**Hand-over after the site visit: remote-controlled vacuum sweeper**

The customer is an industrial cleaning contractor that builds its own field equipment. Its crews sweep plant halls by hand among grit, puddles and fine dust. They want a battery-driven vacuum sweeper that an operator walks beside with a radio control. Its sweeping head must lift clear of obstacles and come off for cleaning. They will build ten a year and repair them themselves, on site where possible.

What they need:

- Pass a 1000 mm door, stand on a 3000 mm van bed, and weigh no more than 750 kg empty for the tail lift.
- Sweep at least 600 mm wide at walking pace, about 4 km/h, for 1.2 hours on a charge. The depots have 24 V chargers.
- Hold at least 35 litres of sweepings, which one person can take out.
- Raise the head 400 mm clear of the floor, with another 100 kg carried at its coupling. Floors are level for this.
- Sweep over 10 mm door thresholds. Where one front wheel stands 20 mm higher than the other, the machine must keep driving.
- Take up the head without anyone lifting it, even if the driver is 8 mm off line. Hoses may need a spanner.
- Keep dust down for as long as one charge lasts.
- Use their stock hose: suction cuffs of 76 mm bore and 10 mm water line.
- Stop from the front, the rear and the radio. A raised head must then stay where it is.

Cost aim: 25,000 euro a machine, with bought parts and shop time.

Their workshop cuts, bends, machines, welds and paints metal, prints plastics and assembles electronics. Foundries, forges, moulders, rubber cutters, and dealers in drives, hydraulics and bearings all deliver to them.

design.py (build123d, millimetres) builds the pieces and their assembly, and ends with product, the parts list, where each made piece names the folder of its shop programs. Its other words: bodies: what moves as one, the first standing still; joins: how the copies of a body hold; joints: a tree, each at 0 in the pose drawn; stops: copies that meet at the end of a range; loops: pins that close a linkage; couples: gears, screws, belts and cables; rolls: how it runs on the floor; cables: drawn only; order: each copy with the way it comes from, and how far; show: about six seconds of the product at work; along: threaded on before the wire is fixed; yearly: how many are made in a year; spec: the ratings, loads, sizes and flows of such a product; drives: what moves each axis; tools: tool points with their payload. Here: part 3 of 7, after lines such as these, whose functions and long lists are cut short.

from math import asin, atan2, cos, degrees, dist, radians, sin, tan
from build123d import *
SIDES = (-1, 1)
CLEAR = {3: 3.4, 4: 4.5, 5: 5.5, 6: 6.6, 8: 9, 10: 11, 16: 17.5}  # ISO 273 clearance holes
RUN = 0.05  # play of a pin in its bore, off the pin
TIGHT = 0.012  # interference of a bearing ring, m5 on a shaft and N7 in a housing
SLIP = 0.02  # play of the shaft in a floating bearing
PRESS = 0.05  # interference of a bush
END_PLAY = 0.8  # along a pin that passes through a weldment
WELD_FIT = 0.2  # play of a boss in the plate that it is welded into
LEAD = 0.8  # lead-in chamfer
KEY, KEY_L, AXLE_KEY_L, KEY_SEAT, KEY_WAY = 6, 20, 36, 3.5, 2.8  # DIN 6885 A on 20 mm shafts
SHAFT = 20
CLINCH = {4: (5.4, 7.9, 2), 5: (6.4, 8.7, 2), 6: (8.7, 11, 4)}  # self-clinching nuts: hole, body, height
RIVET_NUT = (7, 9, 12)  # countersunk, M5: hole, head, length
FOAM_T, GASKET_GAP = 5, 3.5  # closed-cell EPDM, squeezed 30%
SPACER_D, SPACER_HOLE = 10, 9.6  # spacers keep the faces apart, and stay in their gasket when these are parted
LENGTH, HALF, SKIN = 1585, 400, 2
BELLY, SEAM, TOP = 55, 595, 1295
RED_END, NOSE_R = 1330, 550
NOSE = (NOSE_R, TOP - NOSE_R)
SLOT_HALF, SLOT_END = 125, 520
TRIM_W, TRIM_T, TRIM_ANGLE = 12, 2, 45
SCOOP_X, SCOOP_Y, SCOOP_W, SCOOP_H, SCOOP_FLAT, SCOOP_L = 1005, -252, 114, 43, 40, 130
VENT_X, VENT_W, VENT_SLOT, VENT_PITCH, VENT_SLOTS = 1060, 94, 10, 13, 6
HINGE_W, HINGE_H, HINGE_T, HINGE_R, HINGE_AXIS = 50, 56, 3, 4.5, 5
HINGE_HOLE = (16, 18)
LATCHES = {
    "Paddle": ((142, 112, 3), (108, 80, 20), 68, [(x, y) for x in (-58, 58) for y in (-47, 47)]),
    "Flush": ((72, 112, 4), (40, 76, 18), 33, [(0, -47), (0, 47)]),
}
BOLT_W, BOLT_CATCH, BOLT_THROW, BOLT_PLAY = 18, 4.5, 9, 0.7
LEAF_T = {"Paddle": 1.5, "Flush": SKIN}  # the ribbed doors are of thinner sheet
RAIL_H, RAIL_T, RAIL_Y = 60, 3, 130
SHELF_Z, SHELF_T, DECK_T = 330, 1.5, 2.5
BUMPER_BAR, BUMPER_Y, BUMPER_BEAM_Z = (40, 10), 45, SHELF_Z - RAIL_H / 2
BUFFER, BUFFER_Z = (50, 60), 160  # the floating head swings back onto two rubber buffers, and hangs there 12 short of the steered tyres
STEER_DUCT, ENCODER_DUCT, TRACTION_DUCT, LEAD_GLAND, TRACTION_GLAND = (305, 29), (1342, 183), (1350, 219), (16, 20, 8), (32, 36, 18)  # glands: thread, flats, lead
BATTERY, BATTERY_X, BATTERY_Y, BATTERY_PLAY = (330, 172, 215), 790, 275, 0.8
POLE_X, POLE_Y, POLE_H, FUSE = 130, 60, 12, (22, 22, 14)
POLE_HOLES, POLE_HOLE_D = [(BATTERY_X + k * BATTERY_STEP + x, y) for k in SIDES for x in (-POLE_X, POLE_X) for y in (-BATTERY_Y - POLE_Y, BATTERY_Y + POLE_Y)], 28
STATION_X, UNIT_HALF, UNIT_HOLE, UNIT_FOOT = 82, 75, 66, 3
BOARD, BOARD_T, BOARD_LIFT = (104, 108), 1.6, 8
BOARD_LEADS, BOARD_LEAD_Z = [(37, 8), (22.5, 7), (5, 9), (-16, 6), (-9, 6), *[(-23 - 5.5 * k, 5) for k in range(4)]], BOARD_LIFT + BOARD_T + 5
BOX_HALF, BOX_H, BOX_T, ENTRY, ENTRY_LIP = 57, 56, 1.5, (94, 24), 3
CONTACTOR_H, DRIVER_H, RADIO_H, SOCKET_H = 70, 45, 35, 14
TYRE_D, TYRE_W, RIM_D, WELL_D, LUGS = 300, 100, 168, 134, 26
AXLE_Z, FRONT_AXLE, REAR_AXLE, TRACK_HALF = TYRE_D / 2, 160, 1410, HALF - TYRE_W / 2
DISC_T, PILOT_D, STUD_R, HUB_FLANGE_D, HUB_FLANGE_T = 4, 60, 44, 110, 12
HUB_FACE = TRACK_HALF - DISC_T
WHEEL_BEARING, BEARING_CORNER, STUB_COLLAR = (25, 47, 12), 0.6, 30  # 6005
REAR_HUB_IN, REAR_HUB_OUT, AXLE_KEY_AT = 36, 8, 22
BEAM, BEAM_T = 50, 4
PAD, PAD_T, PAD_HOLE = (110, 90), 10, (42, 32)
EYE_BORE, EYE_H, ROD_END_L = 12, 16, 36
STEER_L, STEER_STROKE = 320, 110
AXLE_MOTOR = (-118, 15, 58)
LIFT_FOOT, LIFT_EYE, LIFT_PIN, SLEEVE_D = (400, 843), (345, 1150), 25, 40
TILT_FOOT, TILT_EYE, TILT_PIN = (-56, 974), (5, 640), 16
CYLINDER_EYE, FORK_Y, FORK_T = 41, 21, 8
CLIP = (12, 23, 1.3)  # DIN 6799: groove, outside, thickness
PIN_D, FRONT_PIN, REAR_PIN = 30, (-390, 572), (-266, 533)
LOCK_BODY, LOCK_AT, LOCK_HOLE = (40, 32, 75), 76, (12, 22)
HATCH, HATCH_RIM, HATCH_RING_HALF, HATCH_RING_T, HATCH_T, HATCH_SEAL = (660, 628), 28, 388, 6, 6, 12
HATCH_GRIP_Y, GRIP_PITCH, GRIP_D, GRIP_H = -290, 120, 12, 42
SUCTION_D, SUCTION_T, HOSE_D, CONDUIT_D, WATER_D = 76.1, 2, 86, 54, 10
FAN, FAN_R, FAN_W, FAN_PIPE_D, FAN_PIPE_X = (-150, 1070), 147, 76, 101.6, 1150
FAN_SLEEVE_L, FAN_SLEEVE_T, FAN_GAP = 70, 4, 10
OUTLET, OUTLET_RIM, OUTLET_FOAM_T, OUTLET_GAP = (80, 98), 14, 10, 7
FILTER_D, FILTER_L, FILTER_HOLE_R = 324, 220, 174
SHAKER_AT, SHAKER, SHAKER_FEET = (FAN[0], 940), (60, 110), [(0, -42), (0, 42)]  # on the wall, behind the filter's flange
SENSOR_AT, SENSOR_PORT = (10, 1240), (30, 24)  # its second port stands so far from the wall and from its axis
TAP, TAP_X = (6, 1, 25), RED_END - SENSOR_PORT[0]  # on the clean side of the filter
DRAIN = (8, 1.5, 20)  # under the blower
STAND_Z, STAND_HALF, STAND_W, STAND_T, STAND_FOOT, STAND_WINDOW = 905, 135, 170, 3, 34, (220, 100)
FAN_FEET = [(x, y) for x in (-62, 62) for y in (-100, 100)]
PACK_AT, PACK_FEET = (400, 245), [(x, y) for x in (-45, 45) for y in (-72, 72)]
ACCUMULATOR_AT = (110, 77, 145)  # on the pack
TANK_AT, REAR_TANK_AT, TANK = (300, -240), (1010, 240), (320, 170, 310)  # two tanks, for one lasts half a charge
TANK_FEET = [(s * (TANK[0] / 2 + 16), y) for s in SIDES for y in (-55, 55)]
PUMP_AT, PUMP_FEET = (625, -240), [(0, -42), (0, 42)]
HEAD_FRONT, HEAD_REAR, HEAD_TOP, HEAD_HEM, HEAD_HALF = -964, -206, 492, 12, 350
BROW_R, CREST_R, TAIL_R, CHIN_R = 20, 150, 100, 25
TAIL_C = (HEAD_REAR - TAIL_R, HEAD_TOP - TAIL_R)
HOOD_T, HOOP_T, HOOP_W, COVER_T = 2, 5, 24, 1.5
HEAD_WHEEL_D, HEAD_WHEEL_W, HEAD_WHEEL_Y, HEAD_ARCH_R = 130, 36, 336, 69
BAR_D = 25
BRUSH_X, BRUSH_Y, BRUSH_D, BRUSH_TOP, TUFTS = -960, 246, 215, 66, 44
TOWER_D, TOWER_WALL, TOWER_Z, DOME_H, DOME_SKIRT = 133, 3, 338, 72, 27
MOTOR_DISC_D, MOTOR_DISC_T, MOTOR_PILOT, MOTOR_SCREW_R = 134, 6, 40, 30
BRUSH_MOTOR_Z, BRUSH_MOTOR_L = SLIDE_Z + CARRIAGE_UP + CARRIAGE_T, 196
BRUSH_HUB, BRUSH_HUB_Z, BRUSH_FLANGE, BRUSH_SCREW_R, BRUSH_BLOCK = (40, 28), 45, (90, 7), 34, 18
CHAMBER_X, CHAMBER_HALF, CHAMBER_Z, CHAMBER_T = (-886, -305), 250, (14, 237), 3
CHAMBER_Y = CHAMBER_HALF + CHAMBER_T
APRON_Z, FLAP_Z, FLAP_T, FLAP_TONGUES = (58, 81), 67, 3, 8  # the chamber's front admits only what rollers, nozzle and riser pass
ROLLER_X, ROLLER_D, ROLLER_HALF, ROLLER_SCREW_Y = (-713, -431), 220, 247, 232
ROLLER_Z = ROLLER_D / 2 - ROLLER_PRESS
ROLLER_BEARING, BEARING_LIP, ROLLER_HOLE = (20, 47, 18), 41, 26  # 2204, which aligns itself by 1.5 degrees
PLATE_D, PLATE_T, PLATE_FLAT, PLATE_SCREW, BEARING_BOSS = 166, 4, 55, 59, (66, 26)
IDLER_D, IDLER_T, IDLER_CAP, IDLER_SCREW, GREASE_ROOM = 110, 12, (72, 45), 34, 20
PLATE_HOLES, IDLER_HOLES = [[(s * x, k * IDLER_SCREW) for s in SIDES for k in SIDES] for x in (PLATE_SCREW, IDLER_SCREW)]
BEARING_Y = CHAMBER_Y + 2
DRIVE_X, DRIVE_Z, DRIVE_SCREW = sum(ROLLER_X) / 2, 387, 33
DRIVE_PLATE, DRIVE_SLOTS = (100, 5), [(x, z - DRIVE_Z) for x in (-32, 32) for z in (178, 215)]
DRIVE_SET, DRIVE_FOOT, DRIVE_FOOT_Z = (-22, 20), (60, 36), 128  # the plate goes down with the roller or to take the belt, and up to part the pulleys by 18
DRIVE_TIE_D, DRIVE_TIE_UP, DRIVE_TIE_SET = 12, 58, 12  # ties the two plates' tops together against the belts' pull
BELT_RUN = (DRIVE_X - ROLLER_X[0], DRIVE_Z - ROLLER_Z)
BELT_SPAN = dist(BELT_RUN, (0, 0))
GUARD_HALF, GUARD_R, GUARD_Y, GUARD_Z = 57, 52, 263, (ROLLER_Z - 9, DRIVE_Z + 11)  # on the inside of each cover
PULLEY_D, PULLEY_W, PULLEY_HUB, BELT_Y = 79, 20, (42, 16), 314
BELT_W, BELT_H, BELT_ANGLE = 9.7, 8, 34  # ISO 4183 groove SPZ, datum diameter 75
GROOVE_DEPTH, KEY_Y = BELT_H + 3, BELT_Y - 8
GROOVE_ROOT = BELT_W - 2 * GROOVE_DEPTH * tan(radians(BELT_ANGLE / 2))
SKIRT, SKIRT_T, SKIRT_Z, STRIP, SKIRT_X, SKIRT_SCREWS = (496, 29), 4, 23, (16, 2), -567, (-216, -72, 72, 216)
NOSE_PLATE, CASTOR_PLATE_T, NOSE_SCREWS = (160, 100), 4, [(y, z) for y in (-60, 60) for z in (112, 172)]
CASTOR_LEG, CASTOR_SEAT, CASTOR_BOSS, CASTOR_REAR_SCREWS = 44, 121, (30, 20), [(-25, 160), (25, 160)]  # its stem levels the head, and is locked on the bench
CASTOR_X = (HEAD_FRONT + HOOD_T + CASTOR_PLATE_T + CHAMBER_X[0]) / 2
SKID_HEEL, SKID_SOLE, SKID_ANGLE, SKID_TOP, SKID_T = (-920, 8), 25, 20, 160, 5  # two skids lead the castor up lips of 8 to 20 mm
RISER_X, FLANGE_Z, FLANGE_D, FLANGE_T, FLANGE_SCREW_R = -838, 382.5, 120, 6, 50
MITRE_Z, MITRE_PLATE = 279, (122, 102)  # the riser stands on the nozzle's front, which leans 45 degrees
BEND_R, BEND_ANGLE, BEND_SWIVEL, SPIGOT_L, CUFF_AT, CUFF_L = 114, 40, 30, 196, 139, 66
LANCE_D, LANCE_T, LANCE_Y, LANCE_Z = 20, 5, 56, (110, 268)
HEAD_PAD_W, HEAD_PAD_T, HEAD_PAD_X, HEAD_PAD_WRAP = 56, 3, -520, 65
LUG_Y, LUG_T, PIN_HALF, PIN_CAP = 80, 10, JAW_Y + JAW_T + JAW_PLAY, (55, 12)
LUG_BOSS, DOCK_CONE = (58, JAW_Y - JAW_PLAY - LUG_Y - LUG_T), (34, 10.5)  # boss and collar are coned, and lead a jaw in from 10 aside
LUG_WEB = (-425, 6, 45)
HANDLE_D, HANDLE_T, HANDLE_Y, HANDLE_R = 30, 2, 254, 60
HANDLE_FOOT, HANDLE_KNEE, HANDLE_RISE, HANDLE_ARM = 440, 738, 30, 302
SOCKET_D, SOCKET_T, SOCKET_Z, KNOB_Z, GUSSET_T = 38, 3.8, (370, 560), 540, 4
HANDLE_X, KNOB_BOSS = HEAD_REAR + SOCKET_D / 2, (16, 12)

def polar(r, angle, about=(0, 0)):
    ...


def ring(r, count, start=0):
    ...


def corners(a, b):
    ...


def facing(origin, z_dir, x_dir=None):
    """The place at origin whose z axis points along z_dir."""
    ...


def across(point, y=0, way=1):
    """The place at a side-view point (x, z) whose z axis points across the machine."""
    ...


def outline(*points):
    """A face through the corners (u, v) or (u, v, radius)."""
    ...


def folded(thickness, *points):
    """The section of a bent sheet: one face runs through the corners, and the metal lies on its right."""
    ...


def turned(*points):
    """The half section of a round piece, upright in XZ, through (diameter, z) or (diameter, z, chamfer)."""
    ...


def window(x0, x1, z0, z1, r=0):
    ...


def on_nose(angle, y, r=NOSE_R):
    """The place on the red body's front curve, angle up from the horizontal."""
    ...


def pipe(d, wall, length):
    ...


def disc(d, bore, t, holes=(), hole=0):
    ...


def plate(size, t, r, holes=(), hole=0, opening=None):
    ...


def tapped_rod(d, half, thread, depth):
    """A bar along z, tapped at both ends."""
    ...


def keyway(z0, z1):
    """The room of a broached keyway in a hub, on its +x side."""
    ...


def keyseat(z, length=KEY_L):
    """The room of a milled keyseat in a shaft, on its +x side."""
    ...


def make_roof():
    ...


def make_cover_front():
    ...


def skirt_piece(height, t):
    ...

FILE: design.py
def make_front_flap():
    """It keeps in what the front roller throws. The air rushes in under it, and litter pushes its tongues aside."""
    pitch, free = SKIRT[0] / FLAP_TONGUES, FLAP_Z - HEAD_HEM
    with BuildPart() as p:
        add(skirt_piece(free + STRIP[0] / 2, FLAP_T))
        with BuildSketch():
            with Locations((0, -free)), GridLocations(pitch, 0, FLAP_TONGUES - 1, 1):
                SlotOverall(2 * (APRON_Z[0] - HEAD_HEM), 2, rotation=90)
        extrude(amount=FLAP_T, mode=Mode.SUBTRACT)
    return p.part


def make_nose_plate():
    middle = sum(z for _, z in NOSE_SCREWS) / len(NOSE_SCREWS)
    with BuildPart() as p:
        with BuildSketch(Plane.YZ):
            with Locations((0, middle)):
                RectangleRounded(*NOSE_PLATE, 4)
            with Locations(*NOSE_SCREWS):
                Circle(CLEAR[6] / 2, mode=Mode.SUBTRACT)
        extrude(amount=CASTOR_PLATE_T)
    return p.part


def make_nose_skid():
    front, (heel, low) = HEAD_FRONT + HOOD_T, SKID_HEEL
    with BuildPart() as p:
        with BuildSketch(Plane.XZ):
            add(outline((front, SKID_TOP), (front, low + (heel - front) * tan(radians(SKID_ANGLE)), 3), (heel, low, 20), (heel + SKID_SOLE, low, 6), (front + 14, SKID_TOP, 4)))
        extrude(amount=SKID_T / 2, both=True)
    return p.part


def make_castor_bracket():
    t, rear, top = CASTOR_PLATE_T, CHAMBER_X[0], CASTOR_REAR_SCREWS[0][1] + 14
    front = 2 * CASTOR_X - rear
    with BuildPart() as p:
        with BuildSketch(Plane.XZ):
            add(folded(t, (rear, top), (rear, CASTOR_SEAT, 2.5 * t), (front, CASTOR_SEAT, 2.5 * t), (front, top)))
        extrude(amount=CASTOR_LEG, both=True)
        with Locations(*[facing((rear, y, z), (1, 0, 0)) for y, z in CASTOR_REAR_SCREWS]):
            Hole(CLEAR[6] / 2, 2 * t)
        with Locations((CASTOR_X, 0, CASTOR_SEAT)):
            Hole(CLEAR[16] / 2, 2 * t)
    return p.part


def make_castor_boss():
    return disc(CASTOR_BOSS[0], 16, CASTOR_BOSS[1])


def make_head_axle():
    end = HEAD_WHEEL_Y + HEAD_WHEEL_W + 0.3
    half = [(0, end - 20), (8, end - 20), (8, end), (SHAFT - RUN, end, LEAD), (SHAFT - RUN, HEAD_WHEEL_Y), (BAR_D, HEAD_WHEEL_Y)]
    with BuildPart() as p:
        revolve(turned(*half, *[(d, -z, *c) for d, z, *c in half[::-1]]), Axis.Z)
    return p.part


def make_roller_shaft():
    """The pulley's end points to +z. The other end floats in its bearing, so that the shaft draws out with its plate and pulley to change the brush."""
    seat, end = BEARING_Y + ROLLER_BEARING[2] + 2, BELT_Y + PULLEY_W / 2
    with BuildPart() as p:
        revolve(turned((0, -seat), (SHAFT - SLIP, -seat, LEAD), (SHAFT - SLIP, END_PLAY - BEARING_Y), (BAR_D, END_PLAY - BEARING_Y), (BAR_D, BEARING_Y), (SHAFT + TIGHT, BEARING_Y), (SHAFT + TIGHT, seat),
                       (SHAFT - RUN, seat + 1), (SHAFT - RUN, end, LEAD), (0, end)), Axis.Z)
        add(keyseat(KEY_Y), mode=Mode.SUBTRACT)
        with Locations(*[facing((0, 0, s * ROLLER_SCREW_Y), (1, 0, 0)) for s in SIDES]):
            Hole(6 / 2, BAR_D)
    return p.part


def make_bearing_plate():
    with BuildPart() as p:
        add(disc(PLATE_D, BEARING_BOSS[0] + WELD_FIT, PLATE_T, PLATE_HOLES, CLEAR[6]))
        split(bisect_by=Plane.XZ.offset(PLATE_FLAT), keep=Keep.BOTTOM)
    return p.part


def make_bearing_boss():
    (d, h), seat, deep = BEARING_BOSS, ROLLER_BEARING[1] - TIGHT, BEARING_Y - CHAMBER_Y + ROLLER_BEARING[2]
    with BuildPart() as p:
        revolve(turned((seat, 0, LEAD), (d, 0, LEAD), (d, h, 2), (BEARING_LIP, h, LEAD), (BEARING_LIP, deep), (seat, deep)), Axis.Z)
    return p.part


def make_idler_housing():
    (d, h), seat, deep = IDLER_CAP, ROLLER_BEARING[1] - TIGHT, BEARING_Y - CHAMBER_Y + ROLLER_BEARING[2]
    with BuildPart() as p:
        revolve(turned((seat, 0, LEAD), (IDLER_D, 0, LEAD), (IDLER_D, IDLER_T, 2), (d, IDLER_T), (d, h, 3), (0, h), (0, h - 10), (GREASE_ROOM, h - 10), (GREASE_ROOM, deep + 5), (BEARING_LIP, deep + 5), (BEARING_LIP, deep), (seat, deep)), Axis.Z)
        with Locations(*IDLER_HOLES):
            Hole(CLEAR[6] / 2)
        with Locations(facing((0, d / 2, h - 15), (0, 1, 0))):
            Hole(6 / 2, d / 2 - 6)  # for the grease nipple, which feeds the bearing's open side
    return p.part


def make_drive_plate():
    """The motor's axis is the origin. A jack screw under the foot tightens the belt."""
    half, t, foot, top = DRIVE_PLATE[0] / 2, DRIVE_PLATE[1], DRIVE_FOOT_Z - DRIVE_Z, DRIVE_TIE_UP + DRIVE_TIE_SET / 2 + 10
    (_, low), (_, high) = DRIVE_SLOTS[:2]
    with BuildPart() as p:
        with BuildSketch():
            with Locations((-BELT_RUN[0] / 2, -BELT_RUN[1] / 2)):  # closes the belt guard's back above the chamber
                RectangleRounded(BELT_SPAN + 2 * GUARD_HALF, 2 * GUARD_HALF, GUARD_R, rotation=degrees(atan2(BELT_RUN[1], BELT_RUN[0])))
            add(window(-BELT_SPAN, 0, -DRIVE_Z, CHAMBER_Z[1] - DRIVE_Z - 10), mode=Mode.SUBTRACT)
            add(outline((-half, foot + 4 * t), (half, foot + 4 * t), (half, top, 30), (-half, top, 30)))
            Circle(MOTOR_PILOT / 2 + 0.2, mode=Mode.SUBTRACT)
            with Locations(*corners(DRIVE_SCREW, DRIVE_SCREW)):
                Circle(CLEAR[6] / 2, mode=Mode.SUBTRACT)
            with Locations(*[(x, (low + high - sum(DRIVE_SET)) / 2) for x, _ in DRIVE_SLOTS[::2]]):
                SlotCenterToCenter(high - low + DRIVE_SET[1] - DRIVE_SET[0], CLEAR[6], rotation=90, mode=Mode.SUBTRACT)
            with Locations((0, DRIVE_TIE_UP)):
                SlotCenterToCenter(DRIVE_TIE_SET, CLEAR[6], rotation=90, mode=Mode.SUBTRACT)
        extrude(amount=t)
        with BuildSketch(Plane.YZ):
            add(folded(t, (foot + 4 * t, 0), (foot, 0, 2.5 * t), (foot, DRIVE_FOOT[1])))
        extrude(amount=DRIVE_FOOT[0] / 2, both=True)
    return p.part


def make_drive_tie():
    return tapped_rod(DRIVE_TIE_D, CHAMBER_Y, 6, 16)


def make_pulley():
    """The groove's middle lies at z = 0, the hub toward +z."""
    half, (hub, hub_l), deep, root = PULLEY_W / 2, PULLEY_HUB, GROOVE_DEPTH, GROOVE_ROOT / 2
    with BuildPart() as p:
        revolve(turned((SHAFT, -half, LEAD), (PULLEY_D, -half, LEAD), (PULLEY_D, -BELT_W / 2), (PULLEY_D - 2 * deep, -root), (PULLEY_D - 2 * deep, root), (PULLEY_D, BELT_W / 2),
                       (PULLEY_D, half, LEAD), (hub, half), (hub, half + hub_l, LEAD), (SHAFT, half + hub_l, LEAD)), Axis.Z)
        add(keyway(-half, half + hub_l), mode=Mode.SUBTRACT)
        with Locations(facing((0, hub / 2, half + hub_l / 2), (0, 1, 0))):
            Hole(6 / 2, hub / 2 - 5)
    return p.part


def make_riser():
    """The middle of its mitred foot is the origin."""
    with BuildPart() as p:
        with Locations((0, 0, -SUCTION_D)):
            add(pipe(SUCTION_D, SUCTION_T, FLANGE_Z + FLANGE_T - MITRE_Z + SUCTION_D))
        split(bisect_by=Plane((0, 0, 0), z_dir=(-1, 0, 1)), keep=Keep.TOP)
    return p.part


def make_riser_flange():
    return disc(FLANGE_D, SUCTION_D + 0.4, FLANGE_T, ring(FLANGE_SCREW_R, 6), 6)


def make_flange_gasket():
    return disc(FLANGE_D, SUCTION_D - 2 * SUCTION_T, FOAM_T, ring(FLANGE_SCREW_R, 6), SPACER_HOLE)


def make_elbow_flange():
    return disc(FLANGE_D, SUCTION_D - 2 * SUCTION_T, FLANGE_T, ring(FLANGE_SCREW_R, 6), CLEAR[6])


def make_hose_spigot():
    return pipe(SUCTION_D, SUCTION_T, SPIGOT_L)

def make_spray_lance():
    length = LANCE_Z[1] - LANCE_Z[0]
    with BuildPart() as p:
        add(pipe(LANCE_D, LANCE_T, length))
        with Locations((0, 0, 0), (0, 0, length)):
            Hole(12 / 2, 12)
    return p.part


def pad_end(r):
    return polar(r, 90 - HEAD_PAD_WRAP, TAIL_C)


def make_roof_pad():
    r = TAIL_R + HEAD_PAD_T
    with BuildPart() as p:
        with BuildSketch(Plane.XZ):
            with BuildLine():
                Polyline((TAIL_C[0], HEAD_TOP), (HEAD_PAD_X, HEAD_TOP), (HEAD_PAD_X, HEAD_TOP + HEAD_PAD_T), (TAIL_C[0], HEAD_TOP + HEAD_PAD_T))
                RadiusArc((TAIL_C[0], HEAD_TOP + HEAD_PAD_T), pad_end(r), r)
                Line(pad_end(r), pad_end(TAIL_R))
                RadiusArc((TAIL_C[0], HEAD_TOP), pad_end(TAIL_R), TAIL_R)
            make_face()
        extrude(amount=HEAD_PAD_W / 2, both=True)
        fillet(p.edges().filter_by(Axis.Z).group_by(Axis.X)[0], HEAD_PAD_W / 2 - 2)
    return p.part


def make_coupling_ear():
    z, r = HEAD_TOP + HEAD_PAD_T, TAIL_R + HEAD_PAD_T
    with BuildPart() as p:
        with BuildSketch(Plane.XZ):
            add(outline((-498, z), (-498, z + 12, 4), (-428, 528, 45), polar(32, 172, FRONT_PIN), polar(32, 78, FRONT_PIN), (-300, 586, 25), polar(25, 50, REAR_PIN), polar(25, 22, REAR_PIN),
                        polar(r + 10, 90 - HEAD_PAD_WRAP, TAIL_C), pad_end(r - 10), (TAIL_C[0], z - 10), (TAIL_C[0], z)))
            with Locations(TAIL_C):
                Circle(r, mode=Mode.SUBTRACT)
            for centre, radius in ((FRONT_PIN, 32), (REAR_PIN, 25)):
                with Locations(centre):
                    Circle(radius)
                    Circle((PIN_D + WELD_FIT) / 2, mode=Mode.SUBTRACT)
        extrude(amount=LUG_T / 2, both=True)
    return p.part


def make_ear_web():
    """It stands on the hood, notched over the pads."""
    inner = LUG_Y + LUG_T / 2 - HEAD_PAD_W / 2 - 1
    with BuildPart() as p:
        with BuildSketch(Plane.YZ):
            add(outline((-inner, 0), (inner, 0), (inner, HEAD_PAD_T), (LUG_Y, HEAD_PAD_T), (LUG_Y, LUG_WEB[2]), (-LUG_Y, LUG_WEB[2]), (-LUG_Y, HEAD_PAD_T), (-inner, HEAD_PAD_T)))
        extrude(amount=LUG_WEB[1])
    return p.part


def make_ear_boss():
    (d, h), bore = LUG_BOSS, PIN_D + WELD_FIT
    with BuildPart() as p:
        revolve(turned((bore, 0, LEAD), (d, 0, LEAD), (d, h - DOCK_CONE[1]), (DOCK_CONE[0], h), (bore, h, LEAD)), Axis.Z)
    return p.part


def make_front_pin():
    return tapped_rod(PIN_D, PIN_HALF, 16, 32)


def make_rear_pin():
    with BuildPart() as p:
        Cylinder(PIN_D / 2, 2 * (LUG_Y + LUG_T))
    return p.part


def make_pin_collar():
    (d, h), bore = PIN_CAP, CLEAR[16]
    with BuildPart() as p:
        revolve(turned((bore, 0, LEAD), (DOCK_CONE[0], 0), (d, DOCK_CONE[1]), (d, h, 0.5), (bore, h, LEAD)), Axis.Z)
    return p.part


def make_handle_gusset():
    z, r = HEAD_TOP + HEAD_PAD_T, TAIL_R + HEAD_PAD_T
    with BuildPart() as p:
        with BuildSketch(Plane.XZ):
            add(outline((-470, z), (-470, z + 16, 4), (HEAD_REAR - 14, SOCKET_Z[1] - 2, 20), (HEAD_REAR, SOCKET_Z[1] - 2), (HEAD_REAR, pad_end(r)[1]), (TAIL_C[0], pad_end(r)[1]), (TAIL_C[0], z)))
            with Locations(TAIL_C):
                Circle(r, mode=Mode.SUBTRACT)
        extrude(amount=GUSSET_T / 2, both=True)
    return p.part


def make_handle_socket():
    with BuildPart() as p:
        add(pipe(SOCKET_D, SOCKET_T, SOCKET_Z[1] - SOCKET_Z[0]))
        with Locations(facing((0, SOCKET_D / 2, KNOB_Z - SOCKET_Z[0]), (0, 1, 0))):
            Hole((KNOB_BOSS[0] + WELD_FIT) / 2, 2 * SOCKET_T)
    return p.part


def make_knob_boss():
    return disc(KNOB_BOSS[0], 8, KNOB_BOSS[1])


def handle_line():
    """The corners of the handle's centre line."""
    x, z = polar(HANDLE_ARM, 180 - HANDLE_RISE, (0, HANDLE_KNEE - HANDLE_FOOT))
    leg = [(0, 0), (0, HANDLE_KNEE - HANDLE_FOOT), (x, z)]
    return [(a, -HANDLE_Y, b) for a, b in leg] + [(a, HANDLE_Y, b) for a, b in leg[::-1]]


def make_handle():
    with BuildPart() as p:
        with BuildLine():
            FilletPolyline(*handle_line(), radius=HANDLE_R)
        with BuildSketch(Plane(handle_line()[0])):
            Circle(HANDLE_D / 2)
            Circle(HANDLE_D / 2 - HANDLE_T, mode=Mode.SUBTRACT)
        sweep()
    return p.part


# ---- Standard parts and bought units ----

BOTTOM, TOPMOST = (Align.CENTER, Align.CENTER, Align.MIN), (Align.CENTER, Align.CENTER, Align.MAX)
BUTTON_HEADS = {3: (5.7, 1.65, 2), 4: (7.6, 2.2, 2.5), 5: (9.5, 2.75, 3), 6: (10.5, 3.3, 4), 8: (14, 4.4, 5)}  # ISO 7380: head, height, key
HEX_HEADS = {6: (10, 4), 8: (13, 5.3), 10: (16, 6.4), 16: (24, 10)}  # ISO 4017: flats, height
LOCK_NUTS = {4: (7, 3.2, 5), 6: (10, 5.2, 7), 16: (24, 14.8, 19.6)}  # ISO 10511: flats, height of the metal, height
SHOULDER_SCREWS = {10: (8, 13, 16, 7, 5), 12: (10, 16, 18, 9, 6)}  # ISO 7379: thread, its length, head, its height, key


def button_screw(d, length):
    head, h, key = BUTTON_HEADS[d]
    with BuildPart() as p:
        revolve(turned((0, -length), (d, -length, 0.4), (d, 0), (head, 0), (head, 0.2 * h), (0.8 * head, 0.65 * h), (0.48 * head, h), (0, h)), Axis.Z)
        with BuildSketch(Plane.XY.offset(h)):
            RegularPolygon(key / 2, 6, major_radius=False)
        extrude(amount=-0.6 * h, mode=Mode.SUBTRACT)
    return p.part


def hex_bolt(d, length):
    flats, h = HEX_HEADS[d]
    with BuildPart() as p:
        with BuildSketch():
            RegularPolygon(flats / 2, 6, major_radius=False)
        extrude(amount=h)
        revolve(turned((0, -length), (d, -length, 0.6), (d, 0), (0, 0)), Axis.Z)
    return p.part


def make_set_screw():
    with BuildPart() as p:
        revolve(turned((0, -10), (6, -10, 0.6), (6, 0), (0, 0)), Axis.Z)
        with BuildSketch():
            RegularPolygon(3 / 2, 6, major_radius=False)
        extrude(amount=-3, mode=Mode.SUBTRACT)
    return p.part


def lock_nut(d):
    flats, metal, h = LOCK_NUTS[d]
    with BuildPart() as p:
        with BuildSketch():
            RegularPolygon(flats / 2, 6, major_radius=False)
        extrude(amount=metal)
        Cylinder(0.46 * flats, h, align=BOTTOM)
        Hole(d / 2)
    return p.part


def plain_nut(d, flats, h):
    with BuildPart() as p:
        with BuildSketch():
            RegularPolygon(flats / 2, 6, major_radius=False)
        extrude(amount=h)
        Hole(d / 2)
    return p.part


def make_pin_clip():
    groove, d, t = CLIP
    with BuildPart() as p:
        add(disc(d, groove, t))
        Box(d, 0.85 * groove, t, align=(Align.MIN, Align.CENTER, Align.MIN), mode=Mode.SUBTRACT)
    return p.part


def clinch_nut(d):
    hole, body, h = CLINCH[d]
    with BuildPart() as p:
        revolve(turned((d, -0.9), (hole, -0.9), (hole, 0), (body, 0), (body, h), (d, h)), Axis.Z)
    return p.part


def make_rivet_nut():  # drawn before its neck folds behind the wall
    hole, head, length = RIVET_NUT
    with BuildPart() as p:
        revolve(turned((5.6, 0), (head, 0), (hole, (hole - head) / 2), (hole, -length, 0.4), (5, -length), (5, -length / 2), (5.6, -length / 2)), Axis.Z)
    return p.part


def stud(length):
    """M6, standing on z = 0."""
    with BuildPart() as p:
        revolve(turned((0, 0), (6, 0), (6, length, 0.6), (0, length)), Axis.Z)
    return p.part


def shoulder_screw(d, length):
    """The shoulder's end is z = 0."""
    thread, reach, head, h, key = SHOULDER_SCREWS[d]
    with BuildPart() as p:
        revolve(turned((0, -reach), (thread, -reach, 0.6), (thread, 0), (d - RUN, 0), (d - RUN, length), (head, length), (head, length + h, 0.8), (0, length + h)), Axis.Z)
        with BuildSketch(Plane.XY.offset(length + h)):
            RegularPolygon(key / 2, 6, major_radius=False)
        extrude(amount=1 - key, mode=Mode.SUBTRACT)
    return p.part


def make_buffer():
    (d, h), stud_l = BUFFER, BUMPER_BAR[1]
    with BuildPart() as p:
        revolve(turned((0, -stud_l), (10, -stud_l, 0.6), (10, 0), (d, 0), (d, h, 3), (0, h)), Axis.Z)
    return p.part


def flanged_bush(bore, d, length, flange, t):
    """The flange lies above z = 0."""
    with BuildPart() as p:
        revolve(turned((bore, t), (flange, t), (flange, 0), (d + PRESS, 0), (d + PRESS, t - length, 0.4), (bore, t - length)), Axis.Z)
    return p.part


def inner_ring(bore, d, w):
    with BuildPart() as p:
        revolve(turned((bore, 0, BEARING_CORNER), (bore + 0.32 * (d - bore), 0), (bore + 0.32 * (d - bore), w), (bore, w, BEARING_CORNER)), Axis.Z)
        with Locations((0, 0, w / 2)):
            Torus((bore + d) / 4, 0.15 * (d - bore) + 0.05, mode=Mode.SUBTRACT)  # raceway
    return p.part


def outer_ring(bore, d, w, seals=2):
    """With the balls and seals; a single seal lies at z = 0."""
    race, lip, top = d - 0.3 * (d - bore), bore + 0.32 * (d - bore) + 0.1, w - 0.3 if seals == 2 else w / 2
    with BuildPart() as p:
        revolve(turned((d, 0), (d, w), (race, w), (race, top), (lip, top), (lip, 0.3), (race, 0.3), (race, 0)), Axis.Z)
        with Locations((0, 0, w / 2)):
            Torus((bore + d) / 4, 0.15 * (d - bore))  # the balls
    return p.part


def make_tyre():
    half = TYRE_W / 2
    with BuildPart() as p:
        with BuildSketch(Plane.XZ):
            add(outline((WELL_D / 2 + 8, 10 - half), (RIM_D / 2, 10 - half), (RIM_D / 2, 4 - half), (105, -half, 30), (TYRE_D / 2, 2 - half, 14),
                        (TYRE_D / 2, half - 2, 14), (105, half, 30), (RIM_D / 2, half - 4), (RIM_D / 2, half - 10), (WELL_D / 2 + 8, half - 10)))
        revolve(axis=Axis.Z)
        for s in SIDES:
            with Locations((0, 0, s * half)), PolarLocations(TYRE_D / 2, LUGS, (s + 1) * 90 / LUGS + 180 / LUGS / 2):
                Box(22, 11, 72, mode=Mode.SUBTRACT)
    return p.part


def make_rim():
    half, bead = TYRE_W / 2, WELL_D + 16
    side = [(WELL_D - 5, 0), (WELL_D - 5, 20), (bead - 6, 26), (bead - 6, half - 8), (bead + 2, half - 4), (RIM_D - 6, half - 2), (RIM_D, half - 4), (RIM_D, half - 10), (bead, half - 10), (bead, 24), (WELL_D, 18)]
    with BuildPart() as p:
        revolve(turned((PILOT_D, 0), *side, *[(d, -z or -DISC_T) for d, z in side[::-1]], (PILOT_D, -DISC_T)), Axis.Z)
        with Locations(*ring(STUD_R, 4, 45)):
            Hole(CLEAR[10] / 2)
    return p.part


def make_transaxle():
    """The axle lies along y through the origin."""
    x, z, r = AXLE_MOTOR
    with BuildPart() as p:
        Cylinder(BEAM / 2, 2 * (HUB_FACE - REAR_HUB_IN - 12), rotation=(90, 0, 0))
        with BuildSketch(Plane.XZ):
            Circle(85)
            SlotCenterPoint((x / 2, z / 2), (x, z), 2 * r + 6)
        extrude(amount=45, both=True)
        with Locations(across((x, z), 45)):
            Cylinder(r, 170, align=BOTTOM)  # motor
            Cylinder(r - 10, 225, align=BOTTOM)  # brake and encoder
        with Locations((TRACTION_DUCT[0] - REAR_AXLE - 5, TRACTION_DUCT[1] - 14, z)):
            Box(46, 56, 34, align=BOTTOM)  # terminal box
        with Locations(*[(0, s * RAIL_Y, BEAM / 2) for s in SIDES]):
            Box(*PAD, PAD_T, align=BOTTOM)
            Box(BEAM - 6, PAD[1], BEAM / 2, align=TOPMOST)
            with Locations(*corners(*PAD_HOLE)):
                Hole(CLEAR[10] / 2, 2 * PAD_T)
        with Locations(*[across((0, 0), s * (HUB_FACE - REAR_HUB_IN - 12)) for s in SIDES]):
            Hole((BAR_D + 0.1) / 2, 60)
    return p.part


def keyed_shaft(length, key_z, collar, key_l=KEY_L):
    """An output shaft from its shoulder at z = 0, tapped M8 at its end."""
    with BuildPart() as p:
        revolve(turned((0, -collar), (BAR_D, -collar), (BAR_D, 0), (SHAFT - RUN, 0), (SHAFT - RUN, length, LEAD), (8, length), (8, length - 16), (0, length - 16)), Axis.Z)
        add(keyseat(key_z, key_l), mode=Mode.SUBTRACT)
    return p.part


def make_half_shaft():
    return keyed_shaft(REAR_HUB_IN + REAR_HUB_OUT - 0.5, AXLE_KEY_AT, 71.9, AXLE_KEY_L)


def make_rod_end():
    """ISO 12240-4, M12 male; the eye is the origin, the shank points to +x."""
    with BuildPart() as p:
        Cylinder(16, 12)
        with Locations(facing((10, 0, 0), (1, 0, 0))):
            Cylinder(6, 44, align=BOTTOM)
        Sphere(11.2, mode=Mode.SUBTRACT)
    return p.part


def make_rod_end_ball():
    with BuildPart() as p:
        Sphere(11.15)
        Box(30, 30, EYE_H, mode=Mode.INTERSECT)
        Hole(EYE_BORE / 2)
    return p.part


def make_steering_actuator():
    """The rear eye is the origin; the rod points to +x."""
    with BuildPart() as p:
        Cylinder(14, EYE_H - 0.2)
        with Locations((14, 0, 0)):
            Box(24, 22, EYE_H - 0.2)
        with Locations((46, 25, 16)):
            Box(44, 96, 46)  # gear case with the potentiometer
        with Locations(facing((68, 0, 0), (1, 0, 0))):
            Cylinder(17, STEER_L - STEER_STROKE / 2 - 92, align=BOTTOM)
            with Locations((52, 16, 0)):
                Cylinder(21, 110, align=BOTTOM)  # motor
            Cylinder(10.05, STEER_L, align=BOTTOM, mode=Mode.SUBTRACT)
        Hole(EYE_BORE / 2, EYE_H)
    return p.part


def make_steering_rod():
    """The eye is the origin."""
    with BuildPart() as p:
        Cylinder(14, EYE_H - 0.2)
        with Locations((-12, 0, 0)):
            Box(20, 16, EYE_H - 0.2)
        with Locations(facing((-22, 0, 0), (-1, 0, 0))):
            Cylinder(10, STEER_L - STEER_STROKE / 2 - 91, align=BOTTOM)
        Hole(EYE_BORE / 2, EYE_H)
    return p.part


def cylinder_barrel(bore, rod, pin, closed):
    """The foot's pin lies along y at the origin; the rod points to +z, the valve block to +x."""
    with BuildPart() as p:
        Cylinder(pin, CYLINDER_EYE, rotation=(90, 0, 0))
        Cylinder(rod / 2, pin + 10, align=BOTTOM)
        with Locations((0, 0, pin + 8)):
            Cylinder(bore / 2 + 4, closed - 2 * pin - 20, align=BOTTOM)
        with Locations((bore / 2 + 8, 0, pin + 60)):
            Box(24, 30, 60)
        with Locations((0, 0, pin + 16)):
            Cylinder(rod / 2 + 0.05, closed, align=BOTTOM, mode=Mode.SUBTRACT)
        with Locations(across((0, 0))):
            Hole(pin / 2, CYLINDER_EYE)
    return p.part


def cylinder_rod(rod, pin, closed):
    """The eye's pin lies along y at the origin."""
    with BuildPart() as p:
        Cylinder(pin, CYLINDER_EYE, rotation=(90, 0, 0))
        Cylinder(rod / 2, closed - pin - 16, align=TOPMOST)
        with Locations(across((0, 0))):
            Hole(pin / 2, CYLINDER_EYE)
    return p.part


LIFT_CYLINDER, TILT_CYLINDER = (50, 28, LIFT_PIN, 309), (32, 18, TILT_PIN, 293)  # bore, rod, pin, closed length


def make_lock_cylinder():
    """The rod leaves at z = 0, toward -z; the foot lies toward -y."""
    with BuildPart() as p:
        Box(*LOCK_BODY, align=BOTTOM)
        Cylinder(6.05, LOCK_BODY[2] - 12, align=BOTTOM, mode=Mode.SUBTRACT)
        with Locations(*[facing((x, -LOCK_BODY[1] / 2, LOCK_BODY[2] / 2 + z), (0, -1, 0)) for x, z in corners(*LOCK_HOLE)]):
            Hole(6 / 2, 10)
    return p.part


def make_lock_rod():
    with BuildPart() as p:
        revolve(turned((0, -12), (8, -12, 0.6), (8, 0), (12, 0), (12, LOCK_BODY[2] - 10), (0, LOCK_BODY[2] - 10)), Axis.Z)
    return p.part


def make_hydraulic_pack():
    with BuildPart() as p:
        add(plate((120, 166), 5, 6, PACK_FEET, CLEAR[6]))
        with Locations((0, 0, 5)):
            Box(70, 120, 140, align=BOTTOM)  # pump and manifold
        with Locations(facing((35, 0, 82), (1, 0, 0))):
            Cylinder(56, 190, align=BOTTOM)  # motor
        with Locations(facing((-35, 0, 82), (-1, 0, 0))):
            Cylinder(62, 220, align=BOTTOM)  # oil tank
        with Locations((-150, 0, 140)):
            Cylinder(16, 24, align=BOTTOM)  # filler
        with Locations(*[(0, y, 145) for y in (-42, 0, 42)]):
            Box(60, 38, 44, align=BOTTOM)  # lift, tilt and lock valves
            with Locations((0, 0, 24)):
                Cylinder(16, 150, rotation=(0, 90, 0))
        with Locations((-35, *ACCUMULATOR_AT[1:])):
            Box(ACCUMULATOR_AT[0] + 55, 34, 40, align=(Align.MIN, Align.CENTER, Align.MAX))  # float block with the reducing valve
            with Locations((35, 2, 0)):
                Cylinder(14, 50, align=BOTTOM)  # float valve
        with Locations(ACCUMULATOR_AT):
            Hole(18 / 2, 14)
    return p.part


def make_accumulator():
    """Its shoulder stands on z = 0."""
    with BuildPart() as p:
        with BuildSketch(Plane.XZ):
            add(outline((0, 22), (47.5, 22, 40), (47.5, 120, 40), (0, 120)))
        revolve(axis=Axis.Z)
        with BuildSketch():
            RegularPolygon(27 / 2, 6, major_radius=False)
        extrude(amount=26)
        revolve(turned((0, -12), (18, -12, LEAD), (18, 110), (28, 110), (28, 135, 2), (0, 135)), Axis.Z)  # oil port and gas valve
    return p.part


def make_water_tank():
    with BuildPart() as p:
        Box(*TANK, align=BOTTOM)
        fillet(p.edges().filter_by(Axis.Z) + p.edges().group_by(Axis.Z)[-1], 20)
        add(plate((TANK[0] + 56, TANK[1] - 30), 5, 8, TANK_FEET, CLEAR[6]))
        with Locations((60, -30, TANK[2])):
            Cylinder(36, 24, align=BOTTOM)
    return p.part


def make_water_pump():
    with BuildPart() as p:
        add(plate((60, 104), 5, 6, PUMP_FEET, CLEAR[6]))
        with Locations((0, 0, 33)):
            Cylinder(30, 100, rotation=(0, 90, 0))
        with Locations((-62, 0, 34)):
            Box(40, 64, 60)
    return p.part


def make_battery():
    """The plus pole lies toward +x."""
    with BuildPart() as p:
        Box(*BATTERY, align=BOTTOM)
        chamfer(p.edges().group_by(Axis.Z)[-1], 4)
        with Locations(*[(s * POLE_X, -POLE_Y, BATTERY[2]) for s in SIDES]):
            Cylinder(9, POLE_H, align=BOTTOM)
            with Locations((0, 0, POLE_H)):
                Hole(8 / 2, POLE_H)
    return p.part


def make_battery_fuse():
    with BuildPart() as p:
        Box(*FUSE, align=BOTTOM)
        Cylinder(8 / 2, 10, align=TOPMOST)
    return p.part


def panel_unit(height, fins=0):
    """A sealed electrical unit on a square foot, with its keyed sockets in a block on its face."""
    with BuildPart() as p:
        add(plate((2 * UNIT_HALF, 2 * UNIT_HALF), UNIT_FOOT, 6, corners(UNIT_HOLE, UNIT_HOLE), CLEAR[5]))
        Box(2 * UNIT_HALF - 40, 2 * BOX_HALF, height, align=BOTTOM)
        with Locations((0, 0, height)):
            Box(2 * UNIT_HALF - 50, 30 if fins else 100, SOCKET_H, align=BOTTOM)
            if fins:
                with Locations(*[(0, s * 38, 0) for s in SIDES]), GridLocations(12, 0, fins, 1):
                    Box(3, 34, 12, align=BOTTOM)
    return p.part


def panel_device(front, body):
    """A device for a 22.5 cut-out: its head stands on z = 0, its threaded neck and contacts lie behind."""
    with BuildPart() as p:
        revolve(turned((0, -body), (21, -body), (21, -16), (22, -16), (22, 0), (30, 0), (30, 8), (22, 8), (22, 16), (front, 16), (front, 28, 4), (0, 28)), Axis.Z)
    return p.part


def make_antenna():
    with BuildPart() as p:
        revolve(turned((0, -30), (10, -30), (10, -16), (22, -16), (22, 0), (50, 0), (48, 16, 4), (0, 16)), Axis.Z)
    return p.part


def make_cable_entry():
    """A split rubber block round the board's leads; the cover's front stands in its groove."""
    (w, h), t = ENTRY, BOX_T + 2 * ENTRY_LIP
    with BuildPart() as p:
        Box(t, w + 2 * ENTRY_LIP, h + ENTRY_LIP, align=BOTTOM)
        add(make_cover_front(), mode=Mode.SUBTRACT)
        for y, d in BOARD_LEADS:
            with Locations(facing((0, y, BOARD_LEAD_Z), (1, 0, 0))):
                Hole(d / 2 + 0.1, t)
    return p.part


def make_conduit_socket():
    with BuildPart() as p:
        revolve(turned((0, -30), (38, -30), (38, -20), (40, -20), (40, 0), (60, 0), (60, 24), (CONDUIT_D + 8, 24), (CONDUIT_D + 8, 70, 2), (0, 70)), Axis.Z)
    return p.part


def make_pressure_sensor():
    with BuildPart() as p:
        revolve(turned((0, -6), (5, -6), (5, 0), (24, 0), (24, 40), (12, 40), (12, 52), (0, 52)), Axis.Z)
        with Locations(facing((0, 0, SENSOR_PORT[0]), (-1, 0, 0))):
            Cylinder(TAP[0] / 2, SENSOR_PORT[1], align=BOTTOM)  # port for the clean side
    return p.part


def grommet(d, t, wall=5, lip=3):
    with BuildPart() as p:
        revolve(turned((d - 2 * wall, -3), (d + 2 * lip, -3), (d + 2 * lip, 0), (d, 0), (d, t), (d + 2 * lip, t), (d + 2 * lip, t + 3), (d - 2 * wall, t + 3)), Axis.Z)
    return p.part


def cable_gland(thread, flats, lead):
    """EN 62444; its shoulder stands on z = 0."""
    with BuildPart() as p:
        with BuildSketch():
            RegularPolygon(flats / 2, 6, major_radius=False)
        extrude(amount=5)
        revolve(turned((0, -9), (thread, -9, 0.6), (thread, 8), (flats, 8), (flats, 0.75 * flats + 6, 4), (0, 0.75 * flats + 6)), Axis.Z)
        Hole(lead / 2 + 0.1)
    return p.part


def make_shelf_plug():
    d, top = POLE_HOLE_D, SHELF_T + 3
    with BuildPart() as p:
        revolve(turned((0, top), (d + 6, top, 1), (d + 6, SHELF_T), (d, SHELF_T), (d, 0), (d + 1.6, 0), (d - 2, -4), (0, -4)), Axis.Z)
    return p.part


def make_slot_trim():
    """A rubber strip round the upper end of the arm's slot."""
    end = 90 - degrees(asin((NOSE[0] - SLOT_END - TRIM_W) / NOSE_R))
    with BuildPart() as p:
        with BuildSketch(Plane.XZ):
            with BuildLine():
                a = CenterArc(NOSE, NOSE_R, 180 - end, end - TRIM_ANGLE)
                b = CenterArc(NOSE, NOSE_R + TRIM_T, 180 - end, end - TRIM_ANGLE)
                Line(a @ 0, b @ 0)
                Line(a @ 1, b @ 1)
            make_face()
        extrude(amount=SLOT_HALF + TRIM_W, both=True)
        with Locations((SLOT_END, 0, SEAM)):
            Box(NOSE_R, 2 * SLOT_HALF, TOP, align=(Align.MAX, Align.CENTER, Align.MIN), mode=Mode.SUBTRACT)
    return p.part


def edge_trim(angle, y, length, width):
    """A rubber channel round a slot in the roof's curve."""
    with BuildPart() as p:
        with BuildSketch(Plane(on_nose(angle, y))):
            SlotOverall(length + 8, width + 8, rotation=90)
            SlotOverall(length - 4, width - 4, rotation=90, mode=Mode.SUBTRACT)
        extrude(amount=15, both=True)
        with Locations(across(NOSE, y)):
            Cylinder(NOSE_R + 2, 2 * width, mode=Mode.INTERSECT)
            Cylinder(NOSE_R - SKIN - 2, 2 * width, mode=Mode.SUBTRACT)
        add(make_roof(), mode=Mode.SUBTRACT)
    return p.part


def make_board_spacer():
    with BuildPart() as p:
        with BuildSketch():
            RegularPolygon(5.5 / 2, 6, major_radius=False)
        extrude(amount=BOARD_LIFT)
        Cylinder(3 / 2, 5, align=TOPMOST)
        with Locations((0, 0, BOARD_LIFT)):
            Hole(3 / 2, 6)
    return p.part


def make_fan_housing():
    """The shaft lies along x through the origin; the inlet faces +x, the outlet up."""
    out_y, out_top, foot = SCOOP_Y - FAN[0], TOP - SKIN - OUTLET_GAP - FAN[1], STAND_Z - FAN[1]
    with BuildPart() as p:
        with BuildSketch(Plane.YZ):
            Circle(FAN_R)
            add(window(out_y - 48, out_y + 48, 0, out_top))
            add(window(-70, 70, foot, -100))
        extrude(amount=FAN_W / 2 + 3, both=True)
        with Locations((0, 0, foot)):
            add(plate((150, 230), 6, 8, FAN_FEET, CLEAR[6]))
        with Locations((0, out_y, out_top)):
            Box(*[v + 2 * OUTLET_RIM for v in OUTLET], 3, align=TOPMOST)
        with Locations(facing((0, 0, 0), (1, 0, 0))):
            Cylinder(FAN_PIPE_D / 2, FAN_PIPE_X - FAN_GAP - VENT_X, align=BOTTOM)
            Cylinder(55, FAN_W / 2 + 140, align=TOPMOST)  # motor
        with BuildSketch(Plane.YZ):
            Circle(FAN_R - 3)
            add(window(out_y - 45, out_y + 45, 0, out_top + 1))
        extrude(amount=FAN_W / 2, both=True, mode=Mode.SUBTRACT)
        with Locations(facing((0, 0, 0), (1, 0, 0))):
            Cylinder(FAN_PIPE_D / 2 - 3, FAN_PIPE_X - VENT_X, align=BOTTOM, mode=Mode.SUBTRACT)
            Cylinder(8.05, FAN_W / 2 + 100, align=TOPMOST, mode=Mode.SUBTRACT)
        with Locations((0, 0, foot - DRAIN[2])):  # drain at the scroll's lowest point
            Cylinder(DRAIN[0] / 2, DRAIN[2], align=BOTTOM)
            Cylinder(DRAIN[0] / 2 - DRAIN[1], -foot / 2, align=BOTTOM, mode=Mode.SUBTRACT)
    return p.part


def make_fan_impeller():
    with BuildPart() as p:
        with Locations((0, 0, 4 - FAN_W / 2)):
            Cylinder(125, 3, align=BOTTOM)
            Cylinder(8, 103.9, align=TOPMOST)
            with PolarLocations(85, 9):
                Box(80, 2.5, FAN_W - 14, rotation=(0, 0, 35), align=BOTTOM)
    return p.part


def make_fan_sleeve():
    return pipe(FAN_PIPE_D + 2 * FAN_SLEEVE_T, FAN_SLEEVE_T + 0.3, FAN_SLEEVE_L)


def make_sleeve_clamp():
    r = FAN_PIPE_D / 2 + 0.85 * FAN_SLEEVE_T
    with BuildPart() as p:
        add(pipe(2 * r + 1.6, 0.8, 12))
        with Locations(across((r + 5.5, 6))):
            Cylinder(5, 28)  # worm
    return p.part


def make_filter():
    with BuildPart() as p:
        add(disc(2 * FILTER_HOLE_R + 22, FAN_PIPE_D, 4, ring(FILTER_HOLE_R, 4, 45), CLEAR[6]))
        with BuildSketch(Plane.XY.offset(4)):
            Polygon(*[polar(FILTER_D / 2 - 22 * (k % 2), 5 * k) for k in range(72)], align=None)  # pleats
            Circle(FILTER_D / 2 - 30, mode=Mode.SUBTRACT)
        extrude(amount=FILTER_L - 8)
        with Locations((0, 0, FILTER_L)):
            Cylinder(FILTER_D / 2 + 2, 4, align=TOPMOST)
    return p.part


def make_shaker():
    d, length = SHAKER
    with BuildPart() as p:
        add(plate((50, 108), 4, 6, SHAKER_FEET, CLEAR[6]))
        with Locations((0, 0, d / 2 + 3)):
            Cylinder(d / 2, length, rotation=(0, 90, 0))
        Box(50, d / 2, d / 2, align=BOTTOM)
    return p.part


def make_dog_spindle():
    top = GASKET_GAP + HATCH_T
    with BuildPart() as p:
        revolve(turned((0, -5), (8, -5, 0.6), (8, 0), (18, 0), (18, top - 0.1), (10, top - 0.1), (10, top + 10.1), (18, top + 10.1), (18, top + 14, 1), (0, top + 14)), Axis.Z)
    return p.part


def make_hatch_dog():
    """The tongue points to +x and rides up on the hatch by its bevel; the handle hangs down."""
    with BuildPart() as p:
        with BuildSketch(Plane.XY.offset(GASKET_GAP + HATCH_T)):
            add(outline((-10, 10, 8), (-7, -75, 6), (7, -75, 6), (10, -10, 4), (31, -9, 5), (31, 9, 5)))
            Circle(10.1 / 2, mode=Mode.SUBTRACT)
        extrude(amount=10)
        with Locations((12, 9, GASKET_GAP + HATCH_T + 2)):
            Box(22, 20, 6, rotation=(15, 0, 0), align=(Align.MIN, Align.CENTER, Align.MAX), mode=Mode.SUBTRACT)
    return p.part


def make_hatch_grip():
    half = GRIP_PITCH / 2
    with BuildPart() as p:
        with BuildLine():
            FilletPolyline((0, -half, 0), (0, -half, GRIP_H), (0, half, GRIP_H), (0, half, 0), radius=20)
        with BuildSketch():
            with Locations((0, -half)):
                Circle(GRIP_D / 2)
        sweep()
        with Locations(*[(0, s * half, 0) for s in SIDES]):
            Hole(6 / 2, 14)
    return p.part


def hinge_leaf(way, step=SKIN):
    """The door's edge is the origin and the door lies toward +x, its face a step above the body's; way 1 is its leaf, -1 the body's."""
    z, third, axis = step * (way > 0), HINGE_H / 6, step + HINGE_AXIS
    with BuildPart() as p:
        with BuildSketch(Plane.XY.offset(z)):
            add(window(*sorted((way * (HINGE_R + 0.3), way * HINGE_W / 2)), -HINGE_H / 2, HINGE_H / 2, 2))
            with Locations(*[(way * HINGE_HOLE[0], s * HINGE_HOLE[1]) for s in SIDES]):
                Circle(CLEAR[4] / 2, mode=Mode.SUBTRACT)
        extrude(amount=HINGE_T)
        for y0, y1 in [(0.1 - third, third - 0.1)] if way > 0 else [(-HINGE_H / 2, -third), (third, HINGE_H / 2)]:
            with BuildSketch(Plane.XZ.offset(-y0)):
                with Locations((0, axis)):
                    Circle(HINGE_R)
                Polygon((way, axis - 1), (way * 2, max(z + 1, 3)), (way * 5, z), (way * 8, z), (way * 8, z + HINGE_T), align=None)
            extrude(amount=y0 - y1)
        with Locations(across((0, axis))):
            Cylinder(2.05 if way > 0 else 2, HINGE_H, mode=Mode.SUBTRACT if way > 0 else Mode.ADD)
    return p.part


def latch_pan(kind):
    """The door's face is z = 0, and the bolt points to +x."""
    (l, h, t), (pan_l, pan_h, deep), _, screws = LATCHES[kind]
    with BuildPart() as p:
        with BuildSketch():
            RectangleRounded(l, h, 10 if kind == "Paddle" else 5)
        extrude(amount=t)
        chamfer(p.edges().group_by(Axis.Z)[-1], 1.2)
        with BuildSketch():
            RectangleRounded(pan_l, pan_h, 4)
        extrude(amount=-deep)
        with BuildSketch(Plane.XY.offset(t)):
            RectangleRounded(pan_l - 4, pan_h - 4, 2)
        extrude(amount=2 - deep - t, mode=Mode.SUBTRACT)
        with Locations((pan_l / 2, 0, -8.55)):
            Box(8, BOLT_W + 0.2, 9.1, mode=Mode.SUBTRACT)
        if kind == "Paddle":
            with Locations((-32, 0, 2 - deep)):
                Box(24, pan_h - 4, deep - 8, align=BOTTOM)
                Cylinder(10, deep, align=BOTTOM)  # key cylinder
        with Locations(*screws):
            if kind == "Paddle":
                Hole(CLEAR[4] / 2, t + 1)
            else:
                Cylinder(4 / 2, 8, align=TOPMOST)
    return p.part


def latch_bolt(kind):
    """The sprung bolt with its paddle."""
    _, (pan_l, pan_h, deep), tip, _ = LATCHES[kind]
    front, back = pan_l / 2 - 2, -20 if kind == "Paddle" else 2 - pan_l / 2
    grip = LEAF_T[kind] + SKIN + BOLT_PLAY
    with BuildPart() as p:
        with BuildSketch(Plane.XY.offset(-13)):
            add(window(back + BOLT_THROW, front, 4.5 - pan_h / 2, pan_h / 2 - 4.5))
        extrude(amount=8)
        with BuildSketch(Plane.XY.offset(-5)):
            add(window(back + BOLT_THROW + (0 if kind == "Paddle" else 16), front - 1, 5 - pan_h / 2, pan_h / 2 - 5, 2))
        extrude(amount=7)
        with BuildSketch(Plane.XZ):
            Polygon((front, -13), (tip - 5, -13), (tip, -7), (tip, -grip), (front, -grip), align=None)
        extrude(amount=BOLT_W / 2, both=True)
    return p.part


def star_knob(d, thread, stud, hub, neck, h):
    """DIN 6336; the stud points to -z."""
    with BuildPart() as p:
        with BuildSketch(Plane.XY.offset(neck)):
            Circle(d / 2)
            with PolarLocations(0.6 * d, 6):
                Circle(0.2 * d, mode=Mode.SUBTRACT)
        extrude(amount=h - neck - 2)
        revolve(turned((0, -stud), (thread, -stud, 0.6), (thread, 0), (hub, 0), (hub + 2, neck), (0.55 * d, neck), (0.55 * d, h, 1.5), (0, h)), Axis.Z)
    return p.part


def make_handle_plug():
    bore = HANDLE_D - 2 * HANDLE_T
    with BuildPart() as p:
        with Locations(*[(0, 0, 2 + 2.8 * k) for k in range(4)]):
            Cylinder(bore / 2 + 0.3, 0.9, align=BOTTOM)  # soft ribs, which the tube squeezes
        revolve(turned((0, -4), (HANDLE_D, -4, 1.2), (HANDLE_D, 0), (bore - 2.4, 0), (bore - 2.4, 13), (0, 13)), Axis.Z)
        Cylinder(bore / 2 - 2.8, 13, align=BOTTOM, mode=Mode.SUBTRACT)
    return p.part


def make_tower_cap():
    with BuildPart() as p:
        for wall, mode in ((0, Mode.ADD), (TOWER_WALL, Mode.SUBTRACT)):
            with BuildSketch(Plane.XZ):
                with Locations((0, DOME_SKIRT)):
                    Ellipse(TOWER_D / 2 - wall, DOME_H - DOME_SKIRT - wall)
                Rectangle(TOWER_D - 2 * wall, DOME_SKIRT, align=(Align.CENTER, Align.MIN))
                Rectangle(TOWER_D, DOME_H, align=(Align.MIN, Align.MIN), mode=Mode.INTERSECT)
            revolve(axis=Axis.Z, mode=mode)
    return p.part

def make_brush_motor():
    """The mounting face is z = 0, and the shaft points down."""
    with BuildPart() as p:
        revolve(turned((BAR_D + 0.1, -3), (MOTOR_PILOT, -3), (MOTOR_PILOT, 0), (76, 0), (76, 72), (80, 72), (80, BRUSH_MOTOR_L, 4), (0, BRUSH_MOTOR_L), (0, 30), (BAR_D + 0.1, 30)), Axis.Z)
        with Locations(*ring(MOTOR_SCREW_R, 4, 45)):
            Hole(6 / 2, 12)
    return p.part


def make_brush_shaft():
    return keyed_shaft(BRUSH_HUB[1] - 0.5, 12, BRUSH_MOTOR_Z + 29.9 - BRUSH_HUB_Z - BRUSH_HUB[1])


def make_disc_brush():  # as it stands on the floor; free, the bristles reach 4 lower
    with BuildPart() as p:
        revolve(turned((BRUSH_HUB[0] + 0.4, BRUSH_TOP), (124, BRUSH_TOP, 2), (128, BRUSH_TOP - 12), (BRUSH_D, 6), (BRUSH_D - 6, 0), (BRUSH_D - 60, 0), (96, BRUSH_TOP - BRUSH_BLOCK), (BRUSH_HUB[0] + 0.4, BRUSH_TOP - BRUSH_BLOCK)), Axis.Z)
        with Locations((0, 0, BRUSH_TOP - 13)), PolarLocations(92, TUFTS):
            Box(60, 3.5, BRUSH_TOP, align=TOPMOST, mode=Mode.SUBTRACT)  # parts the bristles into tufts
        with Locations(*ring(BRUSH_SCREW_R, 3, 60)):
            Hole(CLEAR[6] / 2)
    return p.part


def make_roller_brush():
    """Its rows are drawn as the floor bends them; free, they reach ROLLER_PRESS further."""
    with BuildPart() as p:
        with BuildSketch():
            Circle(34)
            with PolarLocations(0, 8):
                Polygon((30, -4), (ROLLER_Z - 0.5, -8), (ROLLER_Z, 0), (ROLLER_Z - 0.5, 8), (30, 4), align=None)  # rows of bristles
        extrude(amount=ROLLER_HALF - 28, both=True)
        Cylinder(22, 2 * ROLLER_HALF)
        Hole((BAR_D + 0.3) / 2)
        with Locations(*[facing((20, 0, s * ROLLER_SCREW_Y), (1, 0, 0)) for s in SIDES]):
            CounterBoreHole(CLEAR[6] / 2, 7, 0.01, 20)
    return p.part


def make_roller_motor():
    """The output's axis lies along y through the origin; the motor points to +x."""
    with BuildPart() as p:
        with BuildSketch(Plane.XZ):
            add(window(-45, 45, -72, 45, 12))
        extrude(amount=40, both=True)
        with Locations(facing((45, 0, -30), (1, 0, 0))):
            Cylinder(39, 175, align=BOTTOM)
        with Locations(across((0, 0))):
            Cylinder(MOTOR_PILOT / 2, 86)
            Hole((BAR_D + 0.1) / 2, 50)
        with Locations(*[across(c, s * 40) for c in corners(DRIVE_SCREW, DRIVE_SCREW) for s in SIDES]):
            Hole(6 / 2, 12)
    return p.part


DRIVE_SHOULDER = BELT_Y - PULLEY_W / 2 - PULLEY_HUB[1]


def make_roller_motor_shaft():
    return keyed_shaft(PULLEY_W + PULLEY_HUB[1], KEY_Y - DRIVE_SHOULDER, DRIVE_SHOULDER - CHAMBER_Y + 80)
